**Background**
Makers of castings, mouldings and pressings want to measure parts beside the production line instead of sending them to a measuring room. We need an automated 3D scanning inspection cell. An operator loads a part, and the cell moves a laser scanner over it unattended. We sell the cell to factories as a premium product: reliability and service matter more than first cost.

**Goals**
- Take parts up to 450 mm across, 300 mm high and 100 kg, loaded at 750 to 950 mm from the floor.
- Scan every face except the one that the part stands on, and bring the far side into view within 5 s.
- Carry 10 kg at the tool mount, scanner and fittings included, for other sensors later.
- Let an optical tracker on its own stand follow the scanner from any side. The tracker, not the cell, measures the scanner's position.
- Leave no loose cable that can catch on a part.
- House the computer, keyboard and all electrics.

**Constraints**
- 50 cells a year.
- Floor space at most 2.2 x 1.2 m, mass at most 450 kg. It is rolled to its place and then stands firm.
- 230 V single phase, at most 2500 W.
- Workshop dust and splashes: moving mechanism to IP54.
- Emergency stop to ISO 13850, stop category 1. Nothing may drop when power fails.
- Tool mount to ISO 9409-1-50-4-M6.
- Given scanner: about 1 kg, 24 V, 300 mm stand-off, held by a 22 mm thick lug at its grip. The tracker reads 10 mm round targets.
- We build and repair the handling mechanism ourselves, from exchangeable units.
- We have an assembly hall and a small workshop. Regional suppliers cover machining, sheet metal, welding, foundry work, plastics, rubber, coating, circuit boards and standard drives.

The designer's answer:

**1. Turn the part, so that the arm can stay short**

The scanner's front stands about 340 mm ahead of the tool mount, and it needs 300 mm more to the surface. To look at the far side of a 450 mm part whose centre is 1192 mm away, an arm would have to put its flange at 1192 + 225 + 640 = 2057 mm. Moving a 100 kg part past a fixed scanner would need a much larger robot.

I choose a six-axis arm at one end of a cabinet and a turntable at the other. The links are 608 and 566 mm, with 126 mm of wrist offset: 1300 mm of reach. Looking down at 45° onto the middle of a 300 mm high part's top puts the last crossing of axes 987 mm from the shoulder. With the wrist offset that is 1113 mm at most, inside the links' 1174 mm.

**2. One stiff frame carries both, and the skins touch neither**

Two separate pedestals would lose their alignment at every move. One frame of 50 x 50 x 3 steel tube keeps arm and table together. Under 1000 N of part and some 250 N of table, each of two cross beams takes 625 N over 850 mm. It bends by FL³/48EI, about 0.2 mm, at 16 MPa. The same section in aluminium would bend three times as far.

Arm and table stand on steel plates, faced to 15 mm after welding, since welding pulls them out of true. The deck clears the arm's foot by 9 mm all round and the table hub by 5 mm, so the sheet never presses on either.

Tipping: the shoulder's peak of 410 N m works against 355 kg x 9.81 x 0.373 m = 1300 N m, if the weight is centred.

**3. Joints with a hole through the middle**

Cables outside the arm would need slack loops for ±360° of turn, and loops catch on parts. So every joint is hollow: strain wave reducer with crossed roller bearing, frameless motor, brake, encoders and drive board on one axis, round a wire tube that turns with the output. Three sizes cover six joints.

| | Base, shoulder | Elbow | Wrist (3) |
|---|---|---|---|
| Motor x ratio x efficiency | 3.0 x 120 x 0.8 | 1.75 x 100 x 0.8 | 0.5 x 100 x 0.7 |
| Rated / peak, N m | 280 / 410 | 140 / 200 | 35 / 55 |
| Bearing, tilting moment, N m | 430 | 200 | 64 |
| Brake slips at, N m | 350 to 435 | 160 to 200 | 45 to 64 |

With the arm level and stretched, a 2.5 kg scanner set plus a further 10 kg needs an estimated 298 N m at the shoulder and 142 at the elbow. The brief's 10 kg in total takes off at least 2.5 x 9.81 x 1.34 = 33 N m at the shoulder, leaving 265.

**4. A brake that holds and, if it must, slips**

When power fails, a spring lifts a plunger between the teeth of a star wheel on the rotor. A rigid star would stop a fast rotor dead and overload the reducer. The star is therefore clamped between two bronze washers by a disc spring, and shims set its slip torque. With the cap off, a rod through the drive board frees the brake.

**5. Links that go together one way**

Each module ends in a spigot held by a ring of twelve countersunk screws under an elastic band. One screw stands 8° off its pitch, so the spigot fits in one position.

The links are aluminium tubes, 106 and 84 mm across with 3 mm walls, bonded and dowelled at both ends. At the upper tube's bored lap the wall is 2.5 mm, and 410 N m gives 20 MPa.

**6. A cage that the tracker sees from any side**

Targets on the scanner's body would be hidden in many poses. Twelve wheels at the corners of an icosahedron carry eleven targets each, and some wheels face the tracker whichever way the scanner turns. Twenty-eight carbon struts join them. The two edges left open are where the laser looks out and where the grip enters. Two aluminium cheeks and three dowels hold the scanner one way up.

**7. Making it at 50 a year**

- **Joint housings and elbow fitting:** sand cast A356, machined at the seats. Patterns suit 50 to 150 pieces a year; the shape needs cored hollows and walls of about 5.5 mm.
- **Joint hubs, end plates, foot, tool parts:** turned aluminium. The hubs are 7075, which the lip seal would wear if it were bare; they are hard anodised where the seal runs, and masked at their fits and threads.
- **Rotor shafts:** turned 42CrMo4 with ground journals.
- **Caps:** printed resin, painted. A mould would not pay at this number.
- **Skins:** steel sheet of 1.2 to 1.9 mm, laser cut and bent. The hood's long creases are rolled to a 16 mm radius.
- **Frame:** sawn tube, welded in a jig. Shim packs at its ends take up the welding scatter under the skins.
- **Bought:** reducers, motors, bearings, encoders, rotary table with 400 W servo, controller, computer, safety relay, casters, slides, hinges and locks.

**8. Power, signals and stopping**

Two 48 V leads, one cable for bus and safety line, and the scanner's data cable rise through the foot and pass from joint to joint. In the wrist they lie in a row 7.5 mm wide in an 8 mm bore, which is tight. Their twist takes up the joints' turns. The data cable has a plug under each cap, so that a module comes off by itself; the model still draws it in one length.

The stop button has two channels. The motors brake first; a second later the relay drops the safety line, the only supply of brake coils and gate drivers.

Nothing yet keeps people away from the moving arm and table. A fence with an interlocked gate, or a light curtain, must stop both before anyone reaches them. The start button must move outside it, joined by a second stop button; the keyboard stays within, for use at standstill. The tracker's stand goes inside too, where no mesh hides the targets. May this guard stand outside the 2.2 x 1.2 m?

**9. Assembly and service**

1. Weld, face and coat the frame; set rivet nuts and shims; bolt on the casters.
2. Fit floor, electrical plate, cable channels, rotary table and servo.
3. Fit the front band, the keyboard tray and the arm's foot, then lower the hood over both mounts.
4. Fit table hub and platter.
5. Build each joint on the bench, then join the arm from the foot outward.
6. Bond the cage round the scanner in a jig and mount it.
7. Fit front and rear panels; put controller, computer and its backup supply in through the door openings; close with end caps and doors.

The large units come out again by the doors.

**10. Check against the brief**

- **Part size:** met; the platter is 500 mm across, and only the arm stands above it.
- **100 kg:** to be tested. The frame carries it; the rotary table's bearing under an off-centre load is still to be confirmed.
- **Loading height:** met, 850 mm on the wheels and up to 855 on the feet.
- **All faces:** missed in part, the rest to be tested. A straight-down view of the middle of a 300 mm part would need 1527 mm from the shoulder, so deep upright holes there are missed. May such parts be laid on their side for a second scan?
- **Far side within 5 s:** met by calculation. Half a turn at 60°/s with 0.5 s ramps takes 3.5 s; part and platter need about 6 N m of the 54 rated.
- **10 kg at the mount:** to be tested; 265 of 280 N m at the shoulder. With 10 kg on top of the scanner, shoulder and elbow pass their ratings and may hold only briefly. A 10 kg sensor centred as far out as the cage adds 10 x 9.81 x 0.194 = 19 N m at shoulder and elbow, which may take both past their ratings, and asks 10 x 9.81 x 0.363 = 36 N m of wrist 1, before the wrist's own weight: over its rated 35, under its peak. How far out will the buyer's sensors be centred? If that far, wrist 1 needs a stronger module, and so may shoulder and elbow.
- **Tracking from any side:** to be tested.
- **No loose cable:** met; the scanner's leads show only between the cheeks.
- **Computer, keyboard, electrics inside:** met; the tray takes a keyboard up to 530 mm wide.
- **Floor space:** met by the cabinet alone with the keyboard tray shut, 1990 x 1024 mm over the isolator knob; the open tray stands out 300 mm more, 1324 in all and past the 1.2 m, and the buyer must say whether that counts. With the guard it is open until the buyer says where that may stand.
- **Mass:** estimated at 355 to 376 kg, to be weighed.
- **Rolls, then stands firm:** met. The first 9 mm of foot travel only bring the foot to the floor, so the caster has 14; the other 5 lift its wheel.
- **2500 W:** met by calculation. With the servo at its full 400 W the cell would take 2551 W at 85% efficiency, so a limit set in the servo drive at commissioning holds the table to 60°/s. The servo then turns at 500 rpm, where its rated 1.27 N m make 67 W, not 400. Controller 1248 with its safety line, computer 400, servo 67 and 24 V supply 120 make 1835 W, or 2159 W at 85% efficiency and 2294 W at 80%. The backup supply's charging comes on top, so one must be bought that charges with less than the 206 W left.
- **IP54:** to be tested. The arm has lip seals, gaskets and bands. The turntable's drive has only the platter and a ring on the deck over it, with a 2 mm gap and no seal, and the doors' air slots let dust in too. Rotary table and servo are therefore bought sealed to IP54, which costs more. Splashes can also run through the open 9 mm round the arm's foot onto the controller below, and through the slots: a soft rubber collar and louvres must keep them out, and neither is in the model yet.
- **Stop category 1, no drop:** missed on the drop and on the stop button's colours, the stopping itself to be tested. The lowest brake setting at the shoulder, 350 N m, exceeds the 298 N m load. But the star has six teeth, so the shoulder can sink by up to 60°/120 = 0.5° before the plunger catches, 12 mm at 1.34 m. A spring-applied friction brake with a hand release, which grips at any angle, must replace star and plunger. Its torque and added weight have to be worked out (at the shoulder it must slip below the 430 N m of the base's bearing, which the clutch's 435 passes), and whether the 14 mm between end plate and read head and the safety line's 1 A are enough for it. The stop button also lacks the yellow background of ISO 13850, which must be added.
- **Own build and repair:** met; five joints come off as single modules, and the elbow together with the upper arm's tube, to which it is bonded.
- **Tool mount:** met; four M6 on a 50 mm circle, 63 mm boss, 31.5 mm bore and 6 mm pin hole.
- **Given scanner and tracker:** met; the cheeks fit the 22 mm lug, the tool board makes 24 V, and the targets are 10 mm.
- **Reliability:** not shown. The life of reducers and bearings has to be worked out for the buyer's shifts, and the leads' twist, up to a full turn either way, tried on a wrist joint; if they chafe, its wire tube must be wider.
- **Cost:** not costed.

The model that follows still lacks the guard with its buttons, the friction brakes, the collar round the arm's foot, the louvres and the stop button's yellow background. It is not to be released before they are in.

design.py (build123d, millimetres) builds the pieces and their assembly, and ends with product, the parts list, where each made piece names the folder of its shop programs. Its other words: bodies: what moves as one, the first standing still; joins: how the copies of a body hold; joints: a tree, each at 0 in the pose drawn; couples: gears, screws, belts and cables; cables: drawn only; order: each copy with the way it comes from, and how far; show: about six seconds of the product at work; carries: the load of its use; yearly: how many are made in a year; spec: the ratings, loads, sizes and flows of such a product; drives: what moves each axis; tools: tool points with their payload; tolerances: datums, sizes and fits that matter, by piece. Part 1 of 5:

FILE: design.py
"""Automated 3D scanning inspection cell: a six-axis arm with a tracked laser scanner, a turntable, and their cabinet."""

import math
from dataclasses import dataclass
from functools import cache
from itertools import combinations

from build123d import *


# ---------------------------------------------------------------- cabinet

HALF_LENGTH = 943  # inside the skins
FRAME_SHIM = 2  # at each end; the packs are picked to suit the frame as welded
HALF_DEPTH = 500
DECK_Z = 820
DECK_EDGE = 379  # where the 30 degree slope meets the deck
FASCIA_TOP, BAND_TOP, BAND_BOTTOM, SKIRT_TOP = 750, 640, 557, 117
SKIRT_EDGE, SKIRT_BOTTOM = 425, 72
SEAM = 1
SKIN, HEAVY_SKIN, TRAY_SKIN, CHASSIS_SKIN = 1.52, 1.9, 1.21, 2.28  # 16, 14, 18 and 13 gauge
BEND_R = 2
CREASE_R = 16  # the long creases are rolled, being longer than the brake
FLANGE = 95  # of the skins, back to the posts
END_X, END_WIDTH, END_R = 945, 50, 12
END_TOP, END_TOP_EDGE, END_SHOULDER, END_BOTTOM, END_BOTTOM_EDGE = 795, 398, 736, 82, 440
LUG_T, LUG_WIDTH, LUG_HEIGHT, LUG_HOLE, LUG_Y, LUG_ACCESS = 6.35, 40, 55, 40.5, 200, 14
ANGLE, ANGLE_WALL, ANGLE_LENGTH = 20, 2, 1870  # stiffener
STOP_X, START_X, BUTTON_Y = -802, -745, -440
STOP_HOLE, START_HOLE, STOP_STROKE = 22.3, 19.2, 4  # IEC 60947-5-1 for the stop button
KEY_NOTCH = (3.2, 24.1)  # IEC 60947-5-1: its width, and across hole and notch

TUBE, TUBE_WALL, TUBE_R = 50, 3, 5  # the welded frame
RAIL_Y, BEARER_Y, INNER_POST_X = 425, 300, 312.5
CORNER_X = HALF_LENGTH - FRAME_SHIM - TUBE / 2
CASTER_X, CASTER_Y, CASTER_HEIGHT, CASTER_HOLES, CASTER_PLATE = 900, 385, 82, 58, 4
CASTER_WHEEL, CASTER_TRAIL, CASTER_JACK = 52, 36, 14  # the foot reaches the floor after 9, and the rest lifts the wheel
PAD, PAD_T = 86, 9.53
BASE_Z = CASTER_HEIGHT + PAD_T + TUBE / 2
BEARER_Z = DECK_Z - HEAVY_SKIN - TUBE / 2
TOP_BEAM_Z, TOP_RAIL_Z = BEARER_Z - TUBE, BEARER_Z - 2 * TUBE
FLOOR_Z = BASE_Z + TUBE / 2
BAND_Z = (BAND_TOP + BAND_BOTTOM) / 2
PLATE_SIZE, PLATE_STOCK, PLATE_T, PLATE_BEAM = (280, 300), 15.88, 15, 115  # faced after welding
PLATE_TOP = TOP_BEAM_Z + TUBE / 2 + PLATE_T
PANEL_SCREW_Z, KEEPER_SCREW_Z, CHASSIS_SCREW_Z = (200, 500), (335, 375), (215, 515)
SILL_SCREW_Y, SILL_SCREW_Z, SILL_TOP = (330, 375), 131, 150
HOOD_SCREW_Y, FLOOR_SCREW_Y = 350, 300
DECK_BEARER_X, STAY_LENGTH, STAY_Z = (-300, 0, 300), 47.5, (510, 586)  # behind the deck, the front panel and the rear band
LUG_Z = (END_BOTTOM + SKIN + LUG_HOLE, END_TOP - SKIN - LUG_HOLE)

TRAY_HALF, TRAY_DEPTH, TRAY_SIDE, TRAY_TRAVEL = 284.5, 370, 48, 300
TRAY_GROOVE, TRAY_PROFILE = 20, (18, 40, 40, -8, -26, -40)  # finger groove; heights of the front's corners, from the lip that the fingers hook behind
SLIDE_T, SLIDE_HEIGHT, SLIDE_LENGTH, SLIDE_FRONT = 12.7, 45, 350, -470
SLIDE_SCREW_Y, TRAY_SCREW_Y = (-375, -150), (-430, -200)
SLIDE_X = INNER_POST_X - TUBE / 2 - SKIN

REAR_HALF = INNER_POST_X + TUBE / 2 + HEAVY_SKIN  # the whole rear face
DOOR_GAP, DOOR_FLANGE = 3, 14
DOOR_WIDTH = HALF_LENGTH - 1 - REAR_HALF - DOOR_GAP
DOOR_Z, DOOR_HEIGHT = (SILL_TOP + BAND_BOTTOM) / 2, BAND_BOTTOM - SILL_TOP - 2 * DOOR_GAP
HINGE_X, HINGE_OUT, HINGE_Z, HINGE_LEAF, HINGE_HOLES = REAR_HALF + DOOR_GAP / 2, 6, 140, 4, (22, 15)
LOCK_X, LOCK_HOLE, LOCK_FLATS, LOCK_GRIP, LOCK_CAM = 900, 22.3, 20.2, 16, 3  # the cam passes 0.5 behind its keeper
FAN_X, FAN_Z, FAN_HOLES, FAN_OPENING = 190, 400, 105, 114  # 120 mm fans
INLET_Z, ISOLATOR_AT, INLET_X, NETWORK_X = 230, (0, 400), 60, -60

CONTROLLER_AT, CONTROLLER_BOX, CONTROLLER_FEET = (-615, 20), (437, 429, 190), (195, 232)  # all electrics
COMPUTER_AT, COMPUTER_BOX, COMPUTER_FEET = (-110, 60), (190, 400, 330), (108, 160)
UPS_AT, UPS_BOX, UPS_FEET = (150, 60), (145, 380, 220), (85, 150)
CHASSIS_AT, CHASSIS_SIZE = (CORNER_X - TUBE / 2, 365), (890, 380)  # x and z; it spans the right end
DIN_RAIL_AT, DIN_RAIL_LENGTH, DIN_RAIL_SCREWS = (-40, 90), 420, 200
DRIVE_AT, DRIVE_BOX, DRIVE_FEET = (60, -85), (55, 150, 160), (0, 83)
FILTER_AT, FILTER_BOX, FILTER_FEET = (-180, -90), (85, 55, 40), (51, 0)
CHASSIS_EARTH, FLOOR_EARTH, FRAME_EARTH, LUG_EYE = (-300, -20), (820, 60), (40, 130), 1.6
HOOD_EARTH, PANEL_EARTH, DOOR_EARTH = (120, 715), (120, 260), 75
TRUNK_X, TRUNK_Y, CHANNEL = 640, 355, (450, 80, 40, 1.5)  # the cables' way on the floor; length, width, height, wall
EAR_T = 2.5

# ---------------------------------------------------------------- turntable

TABLE_X = 600
PLATTER_D, PLATTER_T, PLATTER_Z = 500, 25, 825
PLATTER_RECESS, PLATTER_RECESS_DEPTH, PLATTER_BORE = 85, 12, 50
PLATTER_SCREW_R = 80
FIXTURE_RADII = (120, 170, 220)  # four rows of M8 for fixtures
DECK_RING, DECK_RING_T, DECK_RING_SCREW_R = (492, 400), 3.04, 222
ROTARY_FLANGE, ROTARY_FLANGE_T, ROTARY_HOLES, ROTARY_BODY, ROTARY_FACE = 200, 15, 170, 170, 23
ROTARY_PILOT, ROTARY_SCREW_R, ROTARY_BORE, ROTARY_DEPTH = 60, 62, 36, 110
ROTARY_OUTPUT_R, HOME_DOG, HOME_GAP, HOME_SENSOR = 75, 5, 1, (14, 26, 7)
SERVO_OFFSET, SERVO_SCREW_R, SERVO_FLAT = 48, 35, 12  # 60 mm frame
TABLE_HUB_D, TABLE_HUB_T = 180, PLATTER_Z - PLATE_TOP - ROTARY_FACE
TABLE_RATIO = 50

# ---------------------------------------------------------------- arm

ARM_X = -592
FOOT_TO_SHOULDER, UPPER_ARM, FOREARM = 165, 608, 566
BASE_TURN, UPPER_ARM_RISE, ELBOW_BEND, WRIST_LEAN = 12.5, 53.1, 81.5, 10.5
RIM_SLANT = 17  # of the seam between a housing and its cap
GAP = 0.5  # between a housing and the neck that turns against it
LEAD_IN = 0.5
SLIP, SPIGOT_PLAY = 0.04, 0.04  # play of a pilot, and of a spigot in the neck that its screws draw tight on it; both come off the shaft
FLAT_PLAY = 0.1  # across the rotor shaft's flats; the bond fills it
HUB_DOWEL, SLOT_ROOM, SLOT_DEPTH = 4, 2, 5.5  # a dowel beside a pilot stands in a slot, so much longer than itself and so deep
PRESS = 0.01  # of a bearing ring: k5 on the shaft, N7 in the housing
CAM_PLAY, TUBE_PRESS = 0.02, 0.04  # of the wave generator on its shaft, and of the wire tube in its hub
PIN_PRESS, RUBBER_PRESS = 0.02, 0.3  # a pressed dowel's hole is reamed so much under; seals and grommets are so much over
BOND, LAP_CUT = 0.2, 0.5  # play of a bonded tube, and what is turned off its wall at each lap
ODD_SCREW = 8  # degrees by which one screw of each neck stands off its pitch, so that a spigot goes in one way only
BAND_T, CAP_GAP, CAP_WALL, CAP_FLOOR, CAST_WALL, CORE_R = 1.5, 1, 3, 3, 5.5, 2.1
GASKET_T, GASKET_ROOM = 3, 2  # foam, squeezed by a third in the cap's rebate
STAR_T, STAR_TEETH, STAR_TOOTH, CLUTCH_T, CLUTCH_SHIM = 1.9, 6, 7, 1.21, 0.5
PLUNGER_D, COLLAR_R, HEAD_T, BOARD_T, RETAINER_T = 5, 5.5, 1.6, 2, 1.52
END_PLATE, BEARING_LIP, PRELOAD_ROOM = 5, 1.2, 0.8
ENCODER_GAP, ENCODER_BOSS, ENCODER_HUB, ENCODER_FLAT = 0.6, 4.6, 11, 0.4
HEAD_POST, BOARD_POST, CAP_STUD, HUB_BUSH = 14, 12, 10, 2
LEDGE_ANGLES, BOARD_ANGLES = (30, 90, 150, 210, 270, 330), (60, 180, 300)  # from the branch
BRAKE_ANGLE, BRAKE_STROKE, LEADS_ANGLE, LEADS_HOLE = 120, 3, 240, 9.5


@dataclass(frozen=True)
class Joint:
    """One size of joint module. Its origin is where the branch (+x) meets the axis; the output is at -z, the cap at +z."""

    name: str
    barrel: float  # outside diameter
    nose: float  # to the output face
    shoulder: float  # along the branch
    band: float
    rim: float  # height of the cap's seam on the axis
    crown: float
    cap_screws: tuple
    spigot: float  # all that follows lies inside
    cup: float
    neck_screws: tuple  # count, thread, length
    seal: tuple  # bore, outside, width
    hub_floor: float
    hub_screws: tuple  # count, thread, length, radius
    gear_size: int
    ratio: int
    gear_body: tuple  # diameter, length
    gear_flange: tuple
    gear_pilot: tuple
    gear_screws: tuple  # count, thread, length, radius
    output_ring: tuple  # bore, outside, width
    pitch_d: float
    web: float
    stator: tuple  # outside, bore, stack, end turns
    rotor_bore: float
    bearing: tuple  # number, bore, outside, width
    wire_tube: tuple  # outside, bore
    room: float  # bore behind the motor
    post_r: float
    cap_post: float
    star_r: float
    disc_spring: tuple  # bore, outside, thickness, free and fitted height
    circlip: tuple  # DIN 471: groove, thickness, radial width
    board_r: float
    board_post_r: float
    window: float
    harness: float

    r = property(lambda j: j.barrel / 2)
    neck_r = property(lambda j: j.r - BAND_T)
    neck = property(lambda j: j.band - GAP)
    port = property(lambda j: j.shoulder + j.neck)
    spigot_length = property(lambda j: j.band + 2)
    collar_z = property(lambda j: -j.nose - GAP)
    output_z = property(lambda j: j.hub_floor - j.nose)
    flange_z = property(lambda j: j.output_z + j.gear_body[1])
    seat_z = property(lambda j: j.flange_z + j.gear_flange[1])
    journal_z = property(lambda j: j.seat_z + 0.3)
    web_z = property(lambda j: j.seat_z + j.web)
    retainer_r = property(lambda j: j.bearing[2] / 2 + 4.5)  # of its screws
    stack_z = property(lambda j: j.web_z + 1 + j.stator[3])
    ledge_z = property(lambda j: j.stack_z + j.stator[2] + j.stator[3] + 1)
    plate_z = property(lambda j: j.ledge_z + END_PLATE)
    rear_bearing_z = property(lambda j: j.plate_z - BEARING_LIP - PRELOAD_ROOM - j.bearing[3])
    star_z = property(lambda j: j.plate_z + 4)
    clutch_z = property(lambda j: j.star_z - CLUTCH_T)
    spring_z = property(lambda j: j.star_z + STAR_T + CLUTCH_T)
    shim_z = property(lambda j: j.spring_z + j.disc_spring[4])
    circlip_z = property(lambda j: j.shim_z + CLUTCH_SHIM)
    encoder_z = property(lambda j: j.circlip_z + j.circlip[1] + 0.1)
    head_z = property(lambda j: j.plate_z + HEAD_POST)
    shaft_end_z = property(lambda j: j.head_z - ENCODER_GAP)
    board_z = property(lambda j: j.head_z + HEAD_T + BOARD_POST)
    tube_z = property(lambda j: j.output_z - 6)
    tube_length = property(lambda j: round(j.head_z + ENCODER_HUB - j.tube_z))
    window_z = property(lambda j: j.plate_z + 1 + j.window / 2)
    boss_z = property(lambda j: j.plate_z + j.cap_post)
    brake_r = property(lambda j: j.star_r + PLUNGER_D / 2 + 0.5)
    leads_r = property(lambda j: j.stator[0] / 2 - 7)
    drive_d = property(lambda j: j.bearing[1] - 1)  # the shaft's ends, with two flats
    drive_flats = property(lambda j: j.bearing[1] - 2.4)


LARGE = Joint(
    "Shoulder", barrel=146, nose=85, shoulder=85, band=16, rim=63, crown=96, cap_screws=LEDGE_ANGLES,
    spigot=128, cup=108, neck_screws=(12, 5, 16), seal=(125, 140, 8), hub_floor=14, hub_screws=(8, 8, 25, 30),
    gear_size=32, ratio=120, gear_body=(113, 45), gear_flange=(138, 12), gear_pilot=(90, 5), gear_screws=(12, 6, 22, 62.5),
    output_ring=(30, 96, 22), pitch_d=82, web=15, stator=(115, 72, 15, 8), rotor_bore=52, bearing=(6805, 25, 37, 7),
    wire_tube=(18, 15), room=137, post_r=64, cap_post=45, star_r=28, disc_spring=(25.4, 50, 1.25, 2.85, 2.45), circlip=(22.9, 1.2, 3),
    board_r=46, board_post_r=40, window=20, harness=7)
MEDIUM = Joint(
    "Elbow", barrel=115, nose=75, shoulder=80, band=12, rim=48, crown=82, cap_screws=(90, 210, 330),
    spigot=99, cup=84, neck_screws=(12, 4, 12), seal=(95, 109, 8), hub_floor=12, hub_screws=(8, 6, 20, 23),
    gear_size=25, ratio=100, gear_body=(86, 36), gear_flange=(107, 10), gear_pilot=(67, 3), gear_screws=(10, 5, 18, 48),
    output_ring=(24, 72, 18), pitch_d=62, web=12, stator=(94, 58, 16, 6), rotor_bore=42, bearing=(6804, 20, 32, 7),
    wire_tube=(14, 11), room=107, post_r=50, cap_post=40, star_r=24, disc_spring=(20.4, 40, 1, 2.3, 2), circlip=(18, 1.2, 2.5),
    board_r=46, board_post_r=40, window=16, harness=6)
SMALL = Joint(
    "Wrist", barrel=90, nose=66, shoulder=50, band=10, rim=33, crown=70, cap_screws=(30, 150, 270),
    spigot=75, cup=63, neck_screws=(12, 3, 10), seal=(70, 82, 7), hub_floor=10, hub_screws=(6, 4, 16, 16),
    gear_size=17, ratio=100, gear_body=(63, 27), gear_flange=(79, 8), gear_pilot=(48, 3), gear_screws=(6, 4, 14, 35.5),
    output_ring=(18, 44, 14), pitch_d=43, web=11, stator=(68, 42, 8, 6), rotor_bore=30, bearing=(6803, 17, 26, 5),
    wire_tube=(11, 8), room=82, post_r=37.5, cap_post=40, star_r=19, disc_spring=(17.3, 27.7, 1.2, 1.8, 1.5), circlip=(15.2, 1, 2.2),
    board_r=39, board_post_r=29, window=14, harness=4)

FOOT_D, FOOT_CONE, FOOT_FLANGE = 186, 44, 14
FOOT_HEIGHT = FOOT_TO_SHOULDER + LARGE.collar_z
FOOT_BOLT_R, FOOT_POCKET_R, FOOT_POCKET_AT = 85, 22, 96
FOOT_DOWEL, FOOT_DOWEL_DEPTH, FOOT_SLOT = 8, 11, 10
FOOT_OPENING, TABLE_OPENING = 204, 190  # in the deck
UPPER_TUBE, FORE_TUBE, LINK_WALL = 106, 84, 3
FLARE_END, COLLAR_END, TUBE_LAP, SOCKET_DEPTH = 126, 76, 30, 21
LINK_PIN, STUB_PIN, SOCKET_PIN = 4, 15, 10  # the dowels that clock each tube, and how far they stand from its ends
FITTING_SHOULDER, FITTING_D, FITTING_COLLAR, FITTING_END = 61, 112, 80, 87
UPPER_PLANE = LARGE.shoulder + LARGE.band + LARGE.nose
FORE_PLANE = UPPER_PLANE - MEDIUM.nose - MEDIUM.band - FITTING_SHOULDER
WRIST_LINK = SMALL.nose + SMALL.band + SMALL.shoulder
UPPER_TUBE_LENGTH = UPPER_ARM - FLARE_END - MEDIUM.shoulder + SOCKET_DEPTH
FORE_TUBE_LENGTH = FOREARM - COLLAR_END - FITTING_END + SOCKET_DEPTH

TOOL_REACH = 113  # from the last crossing of axes to the flange
TOOL_D, TOOL_BODY, TOOL_ROOM, TOOL_SCREW_R, TOOL_BUTTON_Z = 88, 30, 62, 36, 20
LIGHT_RING = (83, 89, 4)
FLANGE_T = TOOL_REACH + SMALL.collar_z - TOOL_BODY
ISO_BOSS, ISO_BORE, ISO_R, ISO_STEP, ISO_PIN, ISO_PIN_DEPTH = 63, 31.5, 25, 6.5, 6, 7  # ISO 9409-1-50-4-M6
TOOL_BOARD_R, TOOL_POST_R, TOOL_POST, TOOL_PIN_ANGLE = 29, 24, 5, 110

# ---------------------------------------------------------------- scanner

ADAPTER_D, ADAPTER_T, TONGUE_WIDTH, TONGUE_END, CABLE_BORE = 72, 22, 22, 46, LEADS_HOLE
SCANNER_LEADS = ((2.4, 2), (1.4, -1), (1.4, -2.7))  # data, ground and 24 V: diameter, and place across the adapter's bore
SEAL_SQUEEZE = 0.5  # of the seal round them, a side
CHEEK_T = 6.35
CHEEK_OUTLINE = ((ADAPTER_T, 33), (126, 10), (126, -40), (100, -52), (81, -55), (31, -47), (31, -35), (ADAPTER_T, -35))
CHEEK_SLOT = ((68, -8), 22, 4.5, 79)  # middle, length, width, angle
TONGUE_SCREWS, GRIP_SCREWS = ((35, 18), (35, -18)), ((100, -16), (114, -4))
BRACKET_PIN, BRACKET_PIN_LENGTH, TONGUE_PIN, GRIP_PINS = 6, 35, (28, 9), ((93, -31), (118, -29))  # the tongue's is off centre, so the scanner fits one way up
GRIP_PIN_PLAY = (0, 0.2)  # in the cheeks: the first pin locates, and the second has room for the scatter of their distance
LUG_X, PLUG_LENGTH = 86, 20  # the scanner's rear face, and the plug in it
CAGE_AT, CAGE_YAW, CAGE_ROLL = (228, -6, -10), -10, 28.5  # from the tool flange
CAGE_R = 122  # to the corners of the icosahedron
STRUT_D, STRUT_BORE, STRUT_SETBACK, STRUT_PLAY = 8, 6, 9, 0.1
STAY_ROOT = 16
KNOT_R, KNOT_TOP, KNOT_BOTTOM, KNOT_PEG = 17, 15, -17, 8
WHEEL_BOTTOM_R, WHEEL_TOP_R, WHEEL_BOTTOM, WHEEL_TOP, WHEEL_WALL = 34, 29, 2, 21, 5
WHEEL_SPOKES, WHEEL_SPOKE, WHEEL_HUB_R, WHEEL_WINDOW_R = 5, 4, 11, 24
MARKER_D, MARKER_T, MARKER_SINK, RIM_MARKERS, FLAT_BOTTOM = 10, 0.6, 0.5, 10, 5.7
RIM_LEAN = math.degrees(math.atan2(WHEEL_BOTTOM_R - WHEEL_TOP_R, WHEEL_TOP - WHEEL_BOTTOM - 1.5))
GOLDEN = (1 + math.sqrt(5)) / 2
STRUT_DIP = math.degrees(math.atan(1 / GOLDEN))  # below a node's tangent plane
STRUT_LENGTH = round(2 * CAGE_R * math.sin(math.radians(STRUT_DIP)) - 2 * STRUT_SETBACK)

# ---------------------------------------------------------------- standard sizes and shared features

PITCH = {2.5: 0.45, 3: 0.5, 4: 0.7, 5: 0.8, 6: 1, 8: 1.25}
CLEAR = {2.5: 2.9, 3: 3.4, 4: 4.5, 5: 5.5, 6: 6.6, 8: 9}
CAP_HEAD = {2.5: (4.5, 2), 3: (5.5, 2.5), 4: (7, 3), 5: (8.5, 4), 6: (10, 5), 8: (13, 6)}  # ISO 4762: head, key
BUTTON_HEAD = {3: (5.7, 2), 4: (7.6, 2.5), 5: (9.5, 3), 6: (10.5, 4)}  # ISO 7380
SUNK_HEAD = {3: (6.72, 2), 4: (8.96, 2.5), 5: (11.2, 3)}  # ISO 10642
SUNK_BY = 0.3
RIVET_NUT = {5: (7, 11), 6: (9, 12)}  # hole, length as set
CLINCH_NUT = {4: (5.4, 7.9), 5: (6.4, 8.7)}  # hole, body
STUD_D, STUD_LENGTH = 5, 10
UP = (Align.CENTER, Align.CENTER, Align.MIN)
DOWN = (Align.CENTER, Align.CENTER, Align.MAX)
FLIP = Rot(180, 0, 0)
X, Y, Z = Vector(1, 0, 0), Vector(0, 1, 0), Vector(0, 0, 1)


@dataclass(frozen=True)
class Bore:
    """Like holes. Each place lies on the surface, with its z pointing out of the metal."""

    places: list
    d: float
    depth: float
    tap: bool = False
    ream: bool = False
    blind: bool = False
    sink: float = 0
    fine: float = 0  # the pitch, if it isn't the coarse one

    @property
    def pitch(self):
        return self.fine or PITCH[self.d]

    @property
    def drilled(self):
        """The depth of the drill's full diameter."""
        return self.depth + (2 * self.pitch if self.tap else 1 if self.ream else 0) * self.blind


def drill(*bores):
    for bore in bores:
        r, over = bore.d / 2, 0.2
        mouth = [(r, r - bore.sink / 2), (bore.sink / 2 + over, over)] if bore.sink else [(r, over)]
        pilot_r = r - (bore.pitch / 2 if bore.tap else 0.1)
        floor = [(0, -bore.drilled), (pilot_r, -bore.drilled), (pilot_r, -bore.depth)] if bore.drilled > bore.depth else [(0, -bore.depth)]
        cutter = revolve(shape([*floor, (r, -bore.depth), *mouth, (0, over)]), Axis.Z, mode=Mode.PRIVATE)
        with Locations(*bore.places):
            add(cutter, mode=Mode.SUBTRACT)


def frame(origin, z, x):
    return Plane(origin, x_dir=x, z_dir=z).location


def polar(r, angles, z=0, turn=Rot()):
    return [Rot(0, 0, a) * Pos(r, 0, z) * turn for a in angles]


def spaced(count, first=0.0):
    return [(k + first) * 360 / count for k in range(count)]


def square(side, z=0, turn=Rot()):
    return [Pos(x * side / 2, y * side / 2, z) * turn for x in (-1, 1) for y in (-1, 1)]


def radial(r, angles, z):
    return polar(r, angles, z, Rot(0, 90, 0))


def broken(points):
    """A profile in which each corner (r, z, c) has a chamfer of c."""
    out = []
    for before, point, after in zip(points[-1:] + points[:-1], points, points[1:] + points[:1]):
        corner = Vector(point[:2])
        ends = [corner + (Vector(other[:2]) - corner).normalized() * point[2] for other in (before, after)] if len(point) == 3 else [corner]
        out += [(round(p.X, 4), round(p.Y, 4)) for p in ends]
    return out


def shape(points, plane=Plane.XZ, corner=0):
    """A polygon as a sketch; on XZ it is the half section of a turned piece."""
    with BuildSketch(plane) as sketch:
        Polygon(*broken(list(points)), align=None)
        if corner:
            fillet(sketch.vertices(), corner)
    return sketch.sketch


def annulus(bore, outside, z0, z1):
    return shape([(bore / 2, z0), (outside / 2, z0), (outside / 2, z1), (bore / 2, z1)])


def inset(points, by):
    """An open polyline moved to its right."""
    line = [Vector(p) for p in points]
    sides = [(b - a).normalized().cross(Z) for a, b in zip(line, line[1:])]
    moved = [p + (m + n) * (by / (1 + m.dot(n))) for p, m, n in zip(line, sides[:1] + sides, sides + sides[-1:])]
    return [(p.X, p.Y) for p in moved]


def folded(points, thickness, radius, plane):
    """The section of a bent sheet. The points are the corners of one face, and the metal lies to their right."""
    with BuildLine(mode=Mode.PRIVATE) as middle:
        FilletPolyline(*inset(points, thickness / 2), radius=radius + thickness / 2)
    with BuildSketch(plane) as sketch:
        trace(Wire(middle.edges()), line_width=thickness)
    return sketch.sketch


def two_flats(d, across, plane):
    with BuildSketch(plane) as sketch:
        Circle(d / 2)
        Rectangle(d + 1, across, mode=Mode.INTERSECT)
    return sketch.sketch


def dowel_slot(d, place):
    """It points at the pilot, which centres the piece; the dowel only clocks it. The slot's floor shuts the dowel in its hole."""
    with BuildSketch(Plane(place)) as sketch:
        SlotOverall(d + SLOT_ROOM, d + SLIP)
    return sketch.sketch


def key_notch(at, thickness):
    """Cuts the notch that keeps a 22 mm unit from turning in its hole."""
    with Locations(at):
        Box(KEY_NOTCH[0], KEY_NOTCH[1] - STOP_HOLE / 2, thickness, align=(Align.CENTER, Align.MIN, Align.MAX), mode=Mode.SUBTRACT)


def key_socket(across, top, depth):
    with BuildSketch(Plane.XY.offset(top - depth)) as sketch:
        RegularPolygon(across / 2, 6, major_radius=False)
    return sketch.sketch


# ---------------------------------------------------------------- standard parts


@cache
def make_cap_screw(d, length):
    head, key = CAP_HEAD[d]
    with BuildPart() as screw:
        revolve(shape([(0, -length), (d / 2, -length, 0.12 * d), (d / 2, 0), (head / 2, 0), (head / 2, d, 0.1 * d), (0, d)]), Axis.Z)
        extrude(key_socket(key, d, 0.55 * d), d, mode=Mode.SUBTRACT)
    return screw.part


@cache
def make_button_screw(d, length):
    head, key = BUTTON_HEAD[d]
    with BuildPart() as screw:
        revolve(shape([(0, -length), (d / 2, -length, 0.12 * d), (d / 2, 0), (head / 2, 0), (head / 2, 0.08 * d), (0.45 * head, 0.22 * d), (0.25 * head, 0.55 * d), (0, 0.55 * d)]), Axis.Z)
        extrude(key_socket(key, 0.55 * d, 0.35 * d), d, mode=Mode.SUBTRACT)
    return screw.part


@cache
def make_sunk_screw(d, length):
    head, key = SUNK_HEAD[d]
    with BuildPart() as screw:
        revolve(shape([(0, -length), (d / 2, -length, 0.1 * d), (d / 2, (d - head) / 2), (head / 2, 0), (0, 0)]), Axis.Z)
        extrude(key_socket(key, 0, 0.4 * d), d, mode=Mode.SUBTRACT)
    return screw.part


@cache
def make_set_screw(d, length):
    with BuildPart() as screw:
        revolve(shape([(0, -length), (d / 2, -length, 0.12 * d), (d / 2, 0), (0, 0)]), Axis.Z)
        extrude(key_socket(d / 2, 0, 0.4 * d), d, mode=Mode.SUBTRACT)
    return screw.part


@cache
def make_rivet_nut(d):
    """With a flush head; the bulge that it forms behind the wall is left out."""
    hole, length = RIVET_NUT[d]
    with BuildPart() as nut:
        revolve(shape([(d / 2 + 0.2, 0), (hole / 2 + 0.5, 0), (hole / 2, -0.5), (hole / 2, -length, 0.4), (d / 2, -length), (d / 2, -3.5), (d / 2 + 0.2, -3.3)]), Axis.Z)
    return nut.part


@cache
def make_clinch_nut(d):
    hole, body = CLINCH_NUT[d]
    with BuildPart() as nut:
        revolve(shape([(d / 2, -0.9), (hole / 2, -0.9), (hole / 2, 0), (body / 2, 0), (body / 2, 2), (d / 2, 2)]), Axis.Z)
    return nut.part


@cache
def make_earth_stud():
    with BuildPart() as stud:
        revolve(shape([(0, 0), (STUD_D / 2, 0), (STUD_D / 2, STUD_LENGTH, 0.6), (0, STUD_LENGTH)]), Axis.Z)
    return stud.part


@cache
def make_earth_nut():
    with BuildPart() as nut:
        extrude(key_socket(8, 0, 0), 4.7)
        revolve(shape([(0, 0), (4, 0), (4.7, 0.6), (4.7, 4.1), (4, 4.7), (0, 4.7)]), Axis.Z, mode=Mode.INTERSECT)
        Cylinder(STUD_D / 2, 4.7, align=UP, mode=Mode.SUBTRACT)
    return nut.part


@cache
def make_dowel(d, length):
    with BuildPart() as pin:
        revolve(shape([(0, 0), (d / 2, 0, 0.1 * d), (d / 2, length, 0.1 * d), (0, length)]), Axis.Z)
    return pin.part


@cache
def make_post(length, stud):
    """Hexagon spacer M3, 5 across flats, with a stud below and a tapped hole above."""
    with BuildPart() as post:
        extrude(Rot(0, 0, 30) * key_socket(5, 0, 0), length)
        Cylinder(1.5, stud, align=DOWN)
        drill(Bore([Pos(0, 0, length)], 3, min(8, length - 1)))
    return post.part


# ---------------------------------------------------------------- joint modules


def neck_angles(j):
    odd, *others = spaced(j.neck_screws[0], 0.5)
    return [odd + ODD_SCREW, *others]


def neck_bores(j, at=Pos()):
    """The ring of countersunk holes in a neck whose end face is the XY plane of at."""
    _, d, _ = j.neck_screws
    places = [at * p for p in radial(j.neck_r, neck_angles(j), -j.neck / 2)]
    return Bore(places, CLEAR[d], j.neck_r - j.spigot / 2 + 1, sink=SUNK_HEAD[d][0] + 2 * SUNK_BY)


def spigot_bores(j):
    """The tapped holes that meet them, in a spigot below a collar at z = 0."""
    _, d, _ = j.neck_screws
    return Bore(radial(j.spigot / 2, neck_angles(j), -j.neck / 2), d, (j.spigot - j.cup) / 2 + 0.5, tap=True)


def branch_end(j):
    return frame((j.shoulder if j is MEDIUM else j.port, 0, 0), X, Z)


def socket_d(tube_d):
    return tube_d - 2 * LAP_CUT + BOND


def socket_pin_bore(mouth, outside_r, tube_d):
    """In a socket along x, on the side that looks along -z."""
    return Bore([Pos(mouth - SOCKET_DEPTH + SOCKET_PIN, 0, -outside_r) * FLIP], LINK_PIN - PIN_PRESS, outside_r - socket_d(tube_d) / 2 + 0.5, ream=True)


def branch_bore(j):
    """Diameter and depth of the machined bore in the branch: the elbow takes the upper arm's tube, the others a spigot."""
    return (socket_d(UPPER_TUBE), SOCKET_DEPTH) if j is MEDIUM else (j.spigot, j.spigot_length + 1)


def rim_plane(j, lift=0.0):
    return Plane(Pos(0, 0, j.rim) * Rot(0, -RIM_SLANT, 0) * Pos(0, 0, lift))


def rim_ellipse(j, r, lift):
    """Where a cylinder of radius r about the axis meets the rim's plane, lifted."""
    slant = math.radians(RIM_SLANT)
    with BuildSketch(rim_plane(j, lift)) as sketch:
        with Locations((lift * math.tan(slant), 0)):
            Ellipse(r / math.cos(slant), r)
    return sketch.sketch


@cache
def housing_skin(j, extra=0):
    """The barrel and its branch, blended into each other; extra lengthens all three ends."""
    end = branch_end(j).position.X + extra
    with BuildPart() as skin:
        revolve(annulus(0, j.barrel, -j.nose - extra, j.crown + extra), Axis.Z)
        with Locations(frame((0, 0, 0), X, Z)):
            Cylinder(j.r - 0.4, end, align=UP)
        fillet(skin.edges().filter_by(GeomType.BSPLINE), 0.09 * j.r + 0.5)
    return skin.part


def branch_room(j, beyond=0):
    """The cored hollow of the branch, which the barrel's wall closes."""
    d, depth = branch_bore(j)
    end = branch_end(j).position.X
    throat = d / 2 - 2.5
    wide = throat if j is MEDIUM else j.r - CAST_WALL
    with BuildPart() as room:
        with Locations(frame((0, 0, 0), X, Z)):
            Cylinder(wide, end + beyond, align=UP)
        Cylinder(j.r - 1, 2 * j.barrel, rotation=(0, 0, 180), mode=Mode.SUBTRACT)
        fillet(room.edges().filter_by(GeomType.BSPLINE), CORE_R)
        if wide > throat:
            revolve(shape([(end - depth - 8, wide), (end - depth - 2, throat), (end + beyond, throat), (end + beyond, j.r), (end - depth - 14, j.r)]), Axis.X, mode=Mode.SUBTRACT)
    return room.part


def housing_bore(j):
    """The machined inside, from the output face to the cap: seal, reducer, front bearing, stator, ledge."""
    _, _, outside, width = j.bearing
    seal_r, gear_r, pilot_r, stator_r = j.seal[1] / 2, j.gear_flange[0] / 2 + 0.5, j.gear_pilot[0] / 2, j.stator[0] / 2
    seal_z, pilot_z = 2 + j.seal[2] - j.nose, j.seat_z + j.gear_pilot[1] + 0.5
    return [(0, -j.nose), (seal_r + LEAD_IN, -j.nose), (seal_r, LEAD_IN - j.nose), (seal_r, seal_z), (gear_r, seal_z), (gear_r, j.seat_z),
            (pilot_r, j.seat_z, LEAD_IN), (pilot_r, pilot_z), (outside / 2 - 1.5, pilot_z), (outside / 2 - 1.5, j.web_z - width),
            ((outside - PRESS) / 2, j.web_z - width), ((outside - PRESS) / 2, j.web_z, LEAD_IN), (stator_r - 2.5, j.web_z), (stator_r - 2.5, j.stack_z),
            (stator_r, j.stack_z), (stator_r, j.ledge_z, LEAD_IN), (j.room / 2, j.ledge_z), (j.room / 2, j.crown), (0, j.crown)]


def retainer_screws(j, z):
    return polar(j.retainer_r, spaced(3), z)


def housing_bores(j):
    count, d, length, r = j.gear_screws
    return {
        "reducer": Bore(polar(r, spaced(count), j.seat_z, FLIP), d, length - j.gear_flange[1] + 1.5 * PITCH[d], tap=True, blind=True),
        "ledge": Bore(polar(j.post_r, LEDGE_ANGLES, j.ledge_z), 3, 6, tap=True, blind=True),
        "window": Bore(radial(j.r, [0], j.window_z), j.window, j.r - j.room / 2 + 2),
        "retainer": Bore(retainer_screws(j, j.web_z), 3, j.web - j.gear_pilot[1] - 0.5, tap=True),
        **({"pin": socket_pin_bore(j.shoulder, j.r - 0.4, UPPER_TUBE)} if j is MEDIUM else {"neck": neck_bores(j, branch_end(j))}),
    }


@cache
def make_housing(j):
    d, depth = branch_bore(j)
    end = Plane(branch_end(j))
    lathe_plane = Plane(end.origin, x_dir=end.x_dir, z_dir=-end.y_dir)
    with BuildPart() as housing:
        add(housing_skin(j))
        add(branch_room(j), mode=Mode.SUBTRACT)
        revolve(shape(housing_bore(j)), Axis.Z, mode=Mode.SUBTRACT)
        split(bisect_by=rim_plane(j), keep=Keep.BOTTOM)
        revolve(shape([(0, 0), (d / 2 + LEAD_IN, 0), (d / 2, -LEAD_IN), (d / 2, -depth), (0, -depth)], lathe_plane), Axis.X, mode=Mode.SUBTRACT)
        if j is not MEDIUM:
            revolve(shape([(j.neck_r, 0), (j.r + 2, 0), (j.r + 2, -j.neck), (j.neck_r, -j.neck)], lathe_plane), Axis.X, mode=Mode.SUBTRACT)
        drill(*housing_bores(j).values())
    return housing.part


@cache
def make_retainer(j):
    """It shuts the front bearing's outer ring in its seat, against the wave generator's thrust of up to 260 N toward the cap."""
    with BuildPart() as retainer:
        revolve(annulus(j.bearing[2] - 3, 2 * j.retainer_r + 8, 0, RETAINER_T), Axis.Z)
        drill(Bore(retainer_screws(j, RETAINER_T), CLEAR[3], RETAINER_T))
    return retainer.part


def cap_section(j, wall):
    """The half section of a cap, or of its hollow: a tapered skirt, a round edge and a low dome."""
    side, top, dome = j.r - wall, j.crown - wall, 0.04 * j.r + 1
    edge = 10.5 - wall
    with BuildSketch(Plane.XZ) as sketch:
        with BuildLine():
            Polyline((0, top), (0, 0), (side + 0.5, 0), (side - 1.5, top - dome))
            TangentArc((0, top), (side - 1.5, top - dome), tangent=(1, 0))
        make_face()
        fillet(sketch.vertices().sort_by_distance((side, top))[0], edge)
    return sketch.sketch


@cache
def make_cap(j):
    bead = ((1.5, 0), (2.8, 1.2), (2.8, 3.2), (1.2, 5), (-3, 6.5))  # standing out, height
    seats, height = polar(j.post_r, j.cap_screws, j.boss_z), j.crown - j.boss_z
    with BuildPart() as cap:
        revolve(cap_section(j, 0), Axis.Z)
        split(bisect_by=rim_plane(j, CAP_GAP + 2), keep=Keep.TOP)
        loft([rim_ellipse(j, j.r + out, CAP_GAP + lift) for out, lift in bead], ruled=True)
        revolve(cap_section(j, CAP_WALL + 0.5), Axis.Z, mode=Mode.SUBTRACT)
        extrude(rim_ellipse(j, j.r + 0.6, 0), GASKET_ROOM, mode=Mode.SUBTRACT)
        with Locations(*[p * Pos(-0.6, 0, 0) for p in seats]):
            Cylinder(4.6, height - 7, align=UP)
        with Locations(*[p * Pos(-2.5, 0, 0) for p in seats]):
            Cylinder(4, height - 4.5, align=UP)
        drill(Bore([p * Pos(0, 0, height) for p in seats], 6.4, height - CAP_FLOOR), Bore([p * Pos(0, 0, CAP_FLOOR) for p in seats], 3.5, CAP_FLOOR))
    return cap.part


@cache
def make_gasket(j):
    """Self-adhesive foam at its free thickness."""
    slant = math.cos(math.radians(RIM_SLANT))
    with BuildPart() as gasket:
        with BuildSketch():
            Ellipse((j.r + 0.4) / slant, j.r + 0.4)
            Ellipse((j.room / 2 + 0.4) / slant, j.room / 2 + 0.4, mode=Mode.SUBTRACT)
        extrude(amount=GASKET_T)
    return gasket.part


BAND_GRIP = 0.5  # an elastic strip, vulcanised endless and stretched onto its neck


@cache
def make_band(j):
    bore = 2 * (j.neck_r - BAND_GRIP)
    with BuildPart() as band:
        revolve(annulus(bore, bore + 2 * BAND_T, 0, j.neck + 0.1), Axis.Z)
    return band.part


def hub_profile(j):
    """z = 0 is the collar that the next link's neck stops on."""
    face, seat, bush_r = j.output_z - j.collar_z, j.tube_z - j.collar_z, j.wire_tube[1] / 2 + 2
    tube_r, spigot_r, pilot_r = (j.wire_tube[0] - TUBE_PRESS) / 2, (j.spigot - SPIGOT_PLAY) / 2, (j.output_ring[0] - SLIP) / 2
    return [(tube_r, face + 3, LEAD_IN), (pilot_r, face + 3, LEAD_IN), (pilot_r, face), (j.seal[0] / 2, face, 1), (j.seal[0] / 2, 2), (j.seal[1] / 2 - 0.5, 2),
            (j.seal[1] / 2 - 0.5, 0), (spigot_r, 0), (spigot_r, -j.spigot_length, 1), (j.cup / 2, -j.spigot_length, LEAD_IN), (j.cup / 2, 1.5),
            (bush_r, 1.5, LEAD_IN), (bush_r, 1.5 + HUB_BUSH), (j.wire_tube[1] / 2, 1.5 + HUB_BUSH), (j.wire_tube[1] / 2, seat), (tube_r, seat)]


def hub_dowel_place(j, z):
    return polar(j.hub_screws[3], [180 / j.hub_screws[0]], z)


def hub_bores(j):
    count, d, _, r = j.hub_screws
    face = j.output_z - j.collar_z
    return {"screws": Bore(polar(r, spaced(count), face), CLEAR[d], face - 1.5), "spigot": spigot_bores(j)}


@cache
def make_hub(j):
    """Hard anodised where the lip seal runs, and masked at its fits and threads."""
    with BuildPart() as hub:
        revolve(shape(hub_profile(j)), Axis.Z)
        extrude(dowel_slot(HUB_DOWEL, *hub_dowel_place(j, j.output_z - j.collar_z)), -SLOT_DEPTH, mode=Mode.SUBTRACT)
        drill(*hub_bores(j).values())
    return hub.part


def tube(outside, bore, length):
    with BuildPart() as pipe:
        revolve(annulus(bore, outside, 0, length), Axis.Z)
    return pipe.part


@cache
def make_wire_tube(j):
    """Ground all along. The hub holds one end and the encoder's bearing the other, where a flat takes the set screw."""
    with BuildPart() as pipe:
        revolve(annulus(*j.wire_tube[::-1], 0, j.tube_length), Axis.Z)
        with Locations((0, j.wire_tube[0] / 2 - ENCODER_FLAT, j.tube_length)):
            Box(j.wire_tube[0], 1, ENCODER_HUB - ENCODER_BOSS, align=(Align.CENTER, Align.MIN, Align.MAX), mode=Mode.SUBTRACT)
    return pipe.part


def shaft_profile(j, stock=0.0):
    """The hollow rotor shaft: wave generator, front bearing, magnet drum, rear bearing, slip clutch and encoder ring. Its journals are ground."""
    bore_r, end_r, journal_r, drum_r = j.wire_tube[0] / 2 + 0.5, (j.drive_d - CAM_PLAY) / 2, (j.bearing[1] + PRESS) / 2 + stock, (j.rotor_bore - SLIP) / 2
    drum_end, shoulder_r = j.stack_z + j.stator[2], j.bearing[1] / 2 + 1.4
    return [(bore_r, j.shaft_end_z), (end_r, j.shaft_end_z, 0.3), (end_r, j.clutch_z), (journal_r, j.clutch_z, 0.15), (journal_r, j.rear_bearing_z), (shoulder_r, j.rear_bearing_z),
            (shoulder_r, drum_end), (drum_r, drum_end, LEAD_IN), (drum_r, j.stack_z), (drum_r + 1.5, j.stack_z), (drum_r + 1.5, j.stack_z - 2), (shoulder_r, j.stack_z - 2),
            (shoulder_r, j.web_z), (journal_r, j.web_z), (journal_r, j.journal_z, 0.2), (end_r, j.journal_z), (end_r, j.flange_z, 0.3), (bore_r, j.flange_z)]


def shaft_groove(j):
    """For the circlip: diameter, from, to."""
    return j.circlip[0], j.circlip_z - 0.1, j.circlip_z + j.circlip[1]


@cache
def make_rotor_shaft(j):
    root, *span = shaft_groove(j)
    with BuildPart() as shaft:
        revolve(shape(shaft_profile(j)), Axis.Z)
        revolve(annulus(root, j.bearing[2], *span), Axis.Z, mode=Mode.SUBTRACT)
        for z0, z1 in ((j.flange_z, j.journal_z), (j.clutch_z, j.shaft_end_z)):
            with Locations(*[(0, side * ((j.drive_flats - FLAT_PLAY) / 2 + 2), z0) for side in (-1, 1)]):
                Box(j.bearing[2], 4, z1 - z0, align=UP, mode=Mode.SUBTRACT)
    return shaft.part


def end_plate_profile(j):
    """z = 0 lies on the housing's ledge, and the rim is turned to suit the housing's bore as measured.
    The rear bearing slides in its seat, and a wave washer under the lip preloads it."""
    seat_r, top, boss = (j.bearing[2] + PRESS) / 2, END_PLATE, j.rear_bearing_z - j.ledge_z
    return [(seat_r - 2.5, top, 0.3), ((j.room - SLIP) / 2, top, 0.3), ((j.room - SLIP) / 2, 0, LEAD_IN), (seat_r + 4, 0), (seat_r + 4, boss), (seat_r, boss, LEAD_IN), (seat_r, top - BEARING_LIP), (seat_r - 2.5, top - BEARING_LIP)]


BRAKE_FEET = [Pos(6, side * 9.5, 0) for side in (-1, 1)]


def brake_place(j, z):
    return polar(j.brake_r, [BRAKE_ANGLE], z)[0]


def end_plate_bores(j):
    top = END_PLATE
    return {
        "ledge": Bore(polar(j.post_r, LEDGE_ANGLES, top), CLEAR[3], top),
        "posts": Bore(polar(j.board_post_r, BOARD_ANGLES, top), 3, top, tap=True),
        "brake": Bore([brake_place(j, top) * foot for foot in BRAKE_FEET], 2.5, top, tap=True),
        "plunger": Bore([brake_place(j, top)], PLUNGER_D + 0.1, top, ream=True),
        "leads": Bore(polar(j.leads_r, [LEADS_ANGLE], top), LEADS_HOLE, top),
    }


@cache
def make_end_plate(j):
    with BuildPart() as plate:
        revolve(shape(end_plate_profile(j)), Axis.Z)
        drill(*end_plate_bores(j).values())
    return plate.part


# The brake holds a joint that the motor has stopped. Should it fall in at speed, its star slips between two keyed bronze washers,
# and the star's own 0.6 J strike the hardened plunger with some 2.5 kN: 600 MPa in the plunger, less in the tooth.
# The clutch runs greased (friction 0.11) under 700, 490 and 190 N. After running in, shims under the circlip set it against a torque
# gauge to 2.9, 1.6 and 0.45 N m: 350 to 435, 160 to 200 and 45 to 64 N m at the joint, over the rating and under the reducer's limit.


@cache
def make_star_wheel(j):
    """Its gaps end in the round of the plunger's collar."""
    gap = 360 / STAR_TEETH - math.degrees((2 * COLLAR_R + STAR_TOOTH) / j.brake_r)
    with BuildPart() as star:
        with BuildSketch():
            Circle(j.star_r)
            for angle in spaced(STAR_TEETH):
                SlotArc(CenterArc((0, 0), j.brake_r, angle - gap / 2, gap, mode=Mode.PRIVATE), 2 * COLLAR_R + 0.6, mode=Mode.SUBTRACT)
            Circle(j.drive_d / 2 + 0.1, mode=Mode.SUBTRACT)
        extrude(amount=STAR_T)
    return star.part


@cache
def make_clutch_washer(j):
    with BuildPart() as washer:
        Cylinder(j.disc_spring[1] / 2, CLUTCH_T, align=UP)
        extrude(two_flats(j.drive_d + 0.1, j.drive_flats + 0.1, Plane.XY), CLUTCH_T, mode=Mode.SUBTRACT)
    return washer.part


BOARD_HOLE, BOARD_NOTCH, RELEASE_HOLE = 12, 5, 8
BOARD_TURN = LEADS_ANGLE - 270  # the motor's plug lies toward the board's -y


def board_notches(j):
    """Round bites out of the edge, as angle, distance and radius: for the harness, the motor's leads, and the cap's posts."""
    ways = [(0, j.board_r, j.harness / 2 + 3.5), (LEADS_ANGLE, j.board_r, BOARD_NOTCH), (BRAKE_ANGLE, j.board_r, BOARD_NOTCH)]
    posts = [(a, j.post_r, 3.6) for a in j.cap_screws if j.post_r < j.board_r + 3]
    return [(angle - BOARD_TURN, distance, r) for angle, distance, r in ways + posts]


def release_hole(j):
    """Over the plunger: with the cap off, a rod through it frees the brake. The arm's board serves two sizes of joint."""
    r = j.brake_r if j is SMALL else (LARGE.brake_r + MEDIUM.brake_r) / 2
    return polar(r, [BRAKE_ANGLE - BOARD_TURN], BOARD_T)[0]


LEAD_LEVEL = 14.5  # above a board; the ring lugs lie flat at 5, the mated plugs stand 8 high at most, and the capacitors 12.8
TOOL_PLUGS = {"plus": (5.5, -20.5), "minus": (-5.5, -20.5), "scanner": (13, 0), "bus": (-19, -11), "buttons": (-19, 11), "socket": (18, 12), "ring": (8, 23)}
ARM_PLUGS = {"plus": (37, 4), "minus": (37, -7), "wrist feed": (25, 21), "U": (-20.5, -28), "V": (0, -28), "W": (20.5, -28),
             "bus in": (11, 37), "bus out": (21, 32), "encoders": (-40, 3), "brake": (-27, 27)}
WRIST_PLUGS = {"plus": (29, 5.5), "minus": (29, -5), "U": (-13, -23.5), "V": (0, -23.5), "W": (13, -23.5),
               "bus in": (10.5, 27), "bus out": (19, 20), "encoders": (-29, -1), "brake": (-21, 21)}


def terminal_bores(plugs):
    """Under the screw terminals, for their screws' tips."""
    return [Bore([Pos(*at, BOARD_T)], 4.3 if name == "minus" else 3.2, BOARD_T) for name, at in plugs.items() if name in ("plus", "minus", "wrist feed", "U", "V", "W")]


def board_plugs(j):
    return WRIST_PLUGS if j is SMALL else ARM_PLUGS


@cache
def make_drive_board(j):
    with BuildPart() as board:
        with BuildSketch():
            Circle(j.board_r)
            Circle(BOARD_HOLE / 2, mode=Mode.SUBTRACT)
            for angle, distance, r in board_notches(j):
                with Locations(*polar(distance, [angle])):
                    Circle(r, mode=Mode.SUBTRACT)
        extrude(amount=BOARD_T)
        drill(Bore(polar(j.board_post_r, [a - BOARD_TURN for a in BOARD_ANGLES], BOARD_T), 3.2, BOARD_T), Bore([release_hole(j)], RELEASE_HOLE, BOARD_T), *terminal_bores(board_plugs(j)))
    return board.part


# The bought parts of a joint. Those of the gear are drawn in the module's coordinates, the others in their own.


def make_cap_post(j):
    return make_post(j.cap_post, CAP_STUD)

def roller_track(j, gap):
    """The square section that the crossed rollers sweep, from below to above."""
    r, z, size = j.output_ring[1] / 2, j.output_z + j.output_ring[2] / 2 + 0.5, j.gear_size / 7
    return [(r + gap, z - size), (r + gap + size, z), (r + gap, z + size)]


def output_ring_bores(j):
    count, d, length, r = j.hub_screws
    return [Bore(polar(r, spaced(count), j.output_z, FLIP), d, length - j.hub_floor + 3.5, tap=True), Bore([p * FLIP for p in hub_dowel_place(j, j.output_z)], HUB_DOWEL, 6)]


@cache
def make_output_ring(j):
    bore, outside, width = j.output_ring
    with BuildPart() as ring:
        revolve(shape([(bore / 2, j.output_z, LEAD_IN), (outside / 2, j.output_z), *roller_track(j, 0), (outside / 2, j.output_z + width), (bore / 2, j.output_z + width)]), Axis.Z)
        drill(*output_ring_bores(j))
    return ring.part


@cache
def make_bearing_ring(j):
    inner, back, body_r = j.output_ring[1] / 2 + 0.05, j.output_z + j.output_ring[2], j.gear_body[0] / 2
    with BuildPart() as ring:
        revolve(shape([(inner, j.output_z + 1), (body_r, j.output_z + 1, LEAD_IN), (body_r, j.flange_z), (inner + 3, j.flange_z), (inner + 3, back), (inner, back), *roller_track(j, 0.05)[::-1]]), Axis.Z)
    return ring.part


@cache
def make_circular_spline(j):
    count, d, _, r = j.gear_screws
    teeth_r, pilot_r, pilot_z = j.pitch_d / 2 + 0.1, j.gear_pilot[0] / 2, j.seat_z + j.gear_pilot[1]
    with BuildPart() as spline:
        revolve(shape([(teeth_r, j.flange_z), (j.gear_flange[0] / 2, j.flange_z), (j.gear_flange[0] / 2, j.seat_z, LEAD_IN), (pilot_r, j.seat_z), (pilot_r, pilot_z, LEAD_IN), (teeth_r, pilot_z)]), Axis.Z)
        drill(Bore(polar(r, spaced(count), j.seat_z), CLEAR[d], j.gear_flange[1]))
    return spline.part


@cache
def make_flexspline(j):
    r, back, bore_r = j.pitch_d / 2, j.output_z + j.output_ring[2], j.output_ring[0] / 2
    with BuildPart() as cup:
        revolve(shape([(bore_r, back), (0.65 * r, back), (0.65 * r, back + 1.5), (r - 0.5, back + 1.5, 1), (r - 0.5, j.flange_z), (r, j.flange_z), (r, j.seat_z),
                       (r - 1.2, j.seat_z), (r - 1.2, back + 2.3, 0.6), (0.65 * r, back + 2.3), (0.65 * r, back + 4), (bore_r, back + 4)]), Axis.Z)
    return cup.part


@cache
def make_wave_generator(j):
    """Its hub bears on the front bearing's inner ring."""
    r, race = j.pitch_d / 2 - 1.25, j.gear_size / 6
    with BuildPart() as cam:
        revolve(annulus(0, 2 * r, j.flange_z, j.seat_z), Axis.Z)
        for z in (j.flange_z, j.seat_z - 1.5):
            revolve(annulus(2 * (r - 1 - race), 2 * (r - 1), z, z + 1.5), Axis.Z, mode=Mode.SUBTRACT)
        revolve(annulus(j.bearing[1] + 0.1, j.bearing[1] + 2.8, j.seat_z, j.web_z - j.bearing[3]), Axis.Z)
        extrude(two_flats(j.drive_d, j.drive_flats, Plane.XY.offset(j.flange_z)), j.gear_flange[1], mode=Mode.SUBTRACT)
    return cam.part


@cache
def make_v_ring(j):
    """It grips the wire tube, and its lip runs on the wave generator's face at z = 0: no grease gets into the rotor shaft."""
    r = j.wire_tube[0] / 2
    with BuildPart() as ring:
        revolve(shape([(r - RUBBER_PRESS, -4.5), (r + 2, -4.5), (r + 3, -2.2), (r + 1.2, -2.2), (r + 3.4, -0.4), (r + 3.4, RUBBER_PRESS), (r + 3, RUBBER_PRESS), (r - RUBBER_PRESS, -2.2)]), Axis.Z)
    return ring.part


@cache
def make_lip_seal(j):
    bore, outside, width = j.seal
    lip_r, rim_r = bore / 2 - RUBBER_PRESS, (outside + RUBBER_PRESS) / 2
    with BuildPart() as seal:
        revolve(shape([(bore / 2 + 0.6, 0), (rim_r, 0), (rim_r, width, 0.4), (outside / 2 - 1.5, width), (outside / 2 - 1.5, 2),
                       (bore / 2 + 2.2, 2), (bore / 2 + 2.2, width - 1), (bore / 2 + 0.8, width - 1), (lip_r, width - 2), (lip_r, width - 2.5)]), Axis.Z)
    return seal.part


@cache
def make_stator(j):
    outside, bore, stack, turns = j.stator
    r0, r1 = bore / 2, (outside - 0.06) / 2
    with BuildPart() as stator:
        revolve(shape([(r0, 0), (r0 + 1.5, 0), (r0 + 1.5, -turns, 2), (r1 - 3.2, -turns, 2), (r1 - 3.2, 0), (r1, 0), (r1, stack),
                       (r1 - 3.2, stack), (r1 - 3.2, stack + turns, 2), (r0 + 1.5, stack + turns, 2), (r0 + 1.5, stack), (r0, stack)]), Axis.Z)
    return stator.part


@cache
def make_rotor(j):
    return tube(j.stator[1] - 1.2, j.rotor_bore, j.stator[2])


def ball_track(j, gap):
    _, bore, outside, width = j.bearing
    r = (bore + 0.32 * (outside - bore)) / 2 + gap
    return [(r, width / 2 - 0.6), (r + 0.6, width / 2), (r, width / 2 + 0.6)]


@cache
def make_inner_ring(j):
    (_, bore, _, width), track = j.bearing, ball_track(j, 0)
    with BuildPart() as ring:
        revolve(shape([(bore / 2, 0), (track[0][0], 0), *track, (track[0][0], width), (bore / 2, width)]), Axis.Z)
    return ring.part


@cache
def make_outer_ring(j):
    (_, _, outside, width), track = j.bearing, ball_track(j, 0.05)
    with BuildPart() as ring:
        revolve(shape([(track[0][0], 0.3), (outside / 2 - 1.6, 0.3), (outside / 2 - 1.6, 0), (outside / 2, 0, 0.3), (outside / 2, width, 0.3),
                       (outside / 2 - 1.6, width), (outside / 2 - 1.6, width - 0.3), (track[0][0], width - 0.3), *track[::-1]]), Axis.Z)
    return ring.part


@cache
def make_wave_washer(j):
    """Drawn as the room that it takes when fitted."""
    return tube(j.bearing[2] - 0.4, j.bearing[2] - 5, PRELOAD_ROOM)


@cache
def make_disc_spring(j):
    bore, outside, thickness, _, height = j.disc_spring
    with BuildPart() as disc:
        revolve(shape([(outside / 2 - 0.5, 0), (outside / 2, 0), (outside / 2, thickness), (bore / 2 + 0.5, height), (bore / 2, height), (bore / 2, height - thickness)]), Axis.Z)
    return disc.part


@cache
def make_clutch_shim(j):
    return tube(j.drive_d + 8, j.drive_d + 0.1, CLUTCH_SHIM)


@cache
def make_circlip(j):
    groove, thickness, width = j.circlip
    with BuildPart() as clip:
        revolve(annulus(groove, groove + 2 * width, 0, thickness), Axis.Z, 330)
    return clip.part


@cache
def make_motor_encoder(j):
    thickness = j.shaft_end_z - j.encoder_z
    with BuildPart() as ring:
        Cylinder(j.star_r - 5, thickness, align=UP)
        extrude(two_flats(j.drive_d, j.drive_flats, Plane.XY), thickness, mode=Mode.SUBTRACT)
    return ring.part


def encoder_screw(j):
    """The set screw stands in the hub's wall, with its tip on the wire tube's flat."""
    return Bore(radial(j.wire_tube[0] / 2 + 3, [90], ENCODER_HUB - 2.3), 3, 3.3, tap=True)


def encoder_track(j, gap):
    r, z = j.wire_tube[0] / 2 + 1.5 + gap, ENCODER_BOSS / 2
    return [(r, z - 0.6), (r + 0.6, z), (r, z + 0.6)]


@cache
def make_output_encoder(j):
    """z = 0 is the read head's underside. The magnetic ring is cupped over the bearing that centres it and sets its gap."""
    r, track, face, web = j.wire_tube[0] / 2, encoder_track(j, 0), HEAD_T + ENCODER_GAP, ENCODER_BOSS + 0.4
    with BuildPart() as ring:
        revolve(shape([(r + CAM_PLAY / 2, 0.4, 0.3), (track[0][0], 0.4), *track, (track[0][0], web), (r + 4.5, web), (r + 4.5, face), (j.star_r - 5, face), (j.star_r - 5, face + 2.5),
                       (r + 6, face + 2.5), (r + 6, web + 1.5), (r + 3, web + 1.5), (r + 3, ENCODER_HUB), (r + CAM_PLAY / 2, ENCODER_HUB)]), Axis.Z)
        drill(encoder_screw(j))
    return ring.part


@cache
def make_hub_bush(j):
    """A rounded mouth for the leads, which twist where they leave the wire tube."""
    bore_r, r = j.wire_tube[1] / 2 - 0.05, j.wire_tube[1] / 2 + 2 + RUBBER_PRESS / 2
    with BuildPart() as bush:
        revolve(shape([(bore_r, HUB_BUSH), (r, HUB_BUSH, 0.4), (r, 0), (r + 1.5, 0), (r + 1.5, -2, 0.5), (bore_r, -2)]), Axis.Z)
        fillet(bush.edges().group_by(Axis.Z)[0].sort_by(SortBy.RADIUS)[0], 1.8)
    return bush.part


def read_head_plug(j):
    return polar(j.board_post_r - 3, [BRAKE_ANGLE + 35], HEAD_T)[0]


@cache
def make_read_head(j):
    """A round board between the two magnetic rings, open toward the brake, the harness and the motor's leads. Its bearing carries the wire tube."""
    r, boss_r, track = j.board_post_r + 4, j.wire_tube[0] / 2 + 4, encoder_track(j, 0.05)
    with BuildPart() as head:
        with BuildSketch():
            Circle(r)
            Circle(boss_r - 1, mode=Mode.SUBTRACT)
            with Locations(*polar(j.brake_r - 6.5, [BRAKE_ANGLE]), *polar(j.leads_r - 6, [LEADS_ANGLE]), *polar(j.star_r - 3, [0])):
                Rectangle(r, 16, align=(Align.MIN, Align.CENTER), mode=Mode.SUBTRACT)
        extrude(amount=HEAD_T)
        revolve(shape([(track[0][0], 0), (boss_r, 0), (boss_r, ENCODER_BOSS), (track[0][0], ENCODER_BOSS), *track[::-1]]), Axis.Z)
        with Locations(read_head_plug(j)):
            Box(6, 10, 5, align=UP)
        drill(Bore(polar(j.board_post_r, BOARD_ANGLES, HEAD_T), 3.2, HEAD_T))
    return head.part
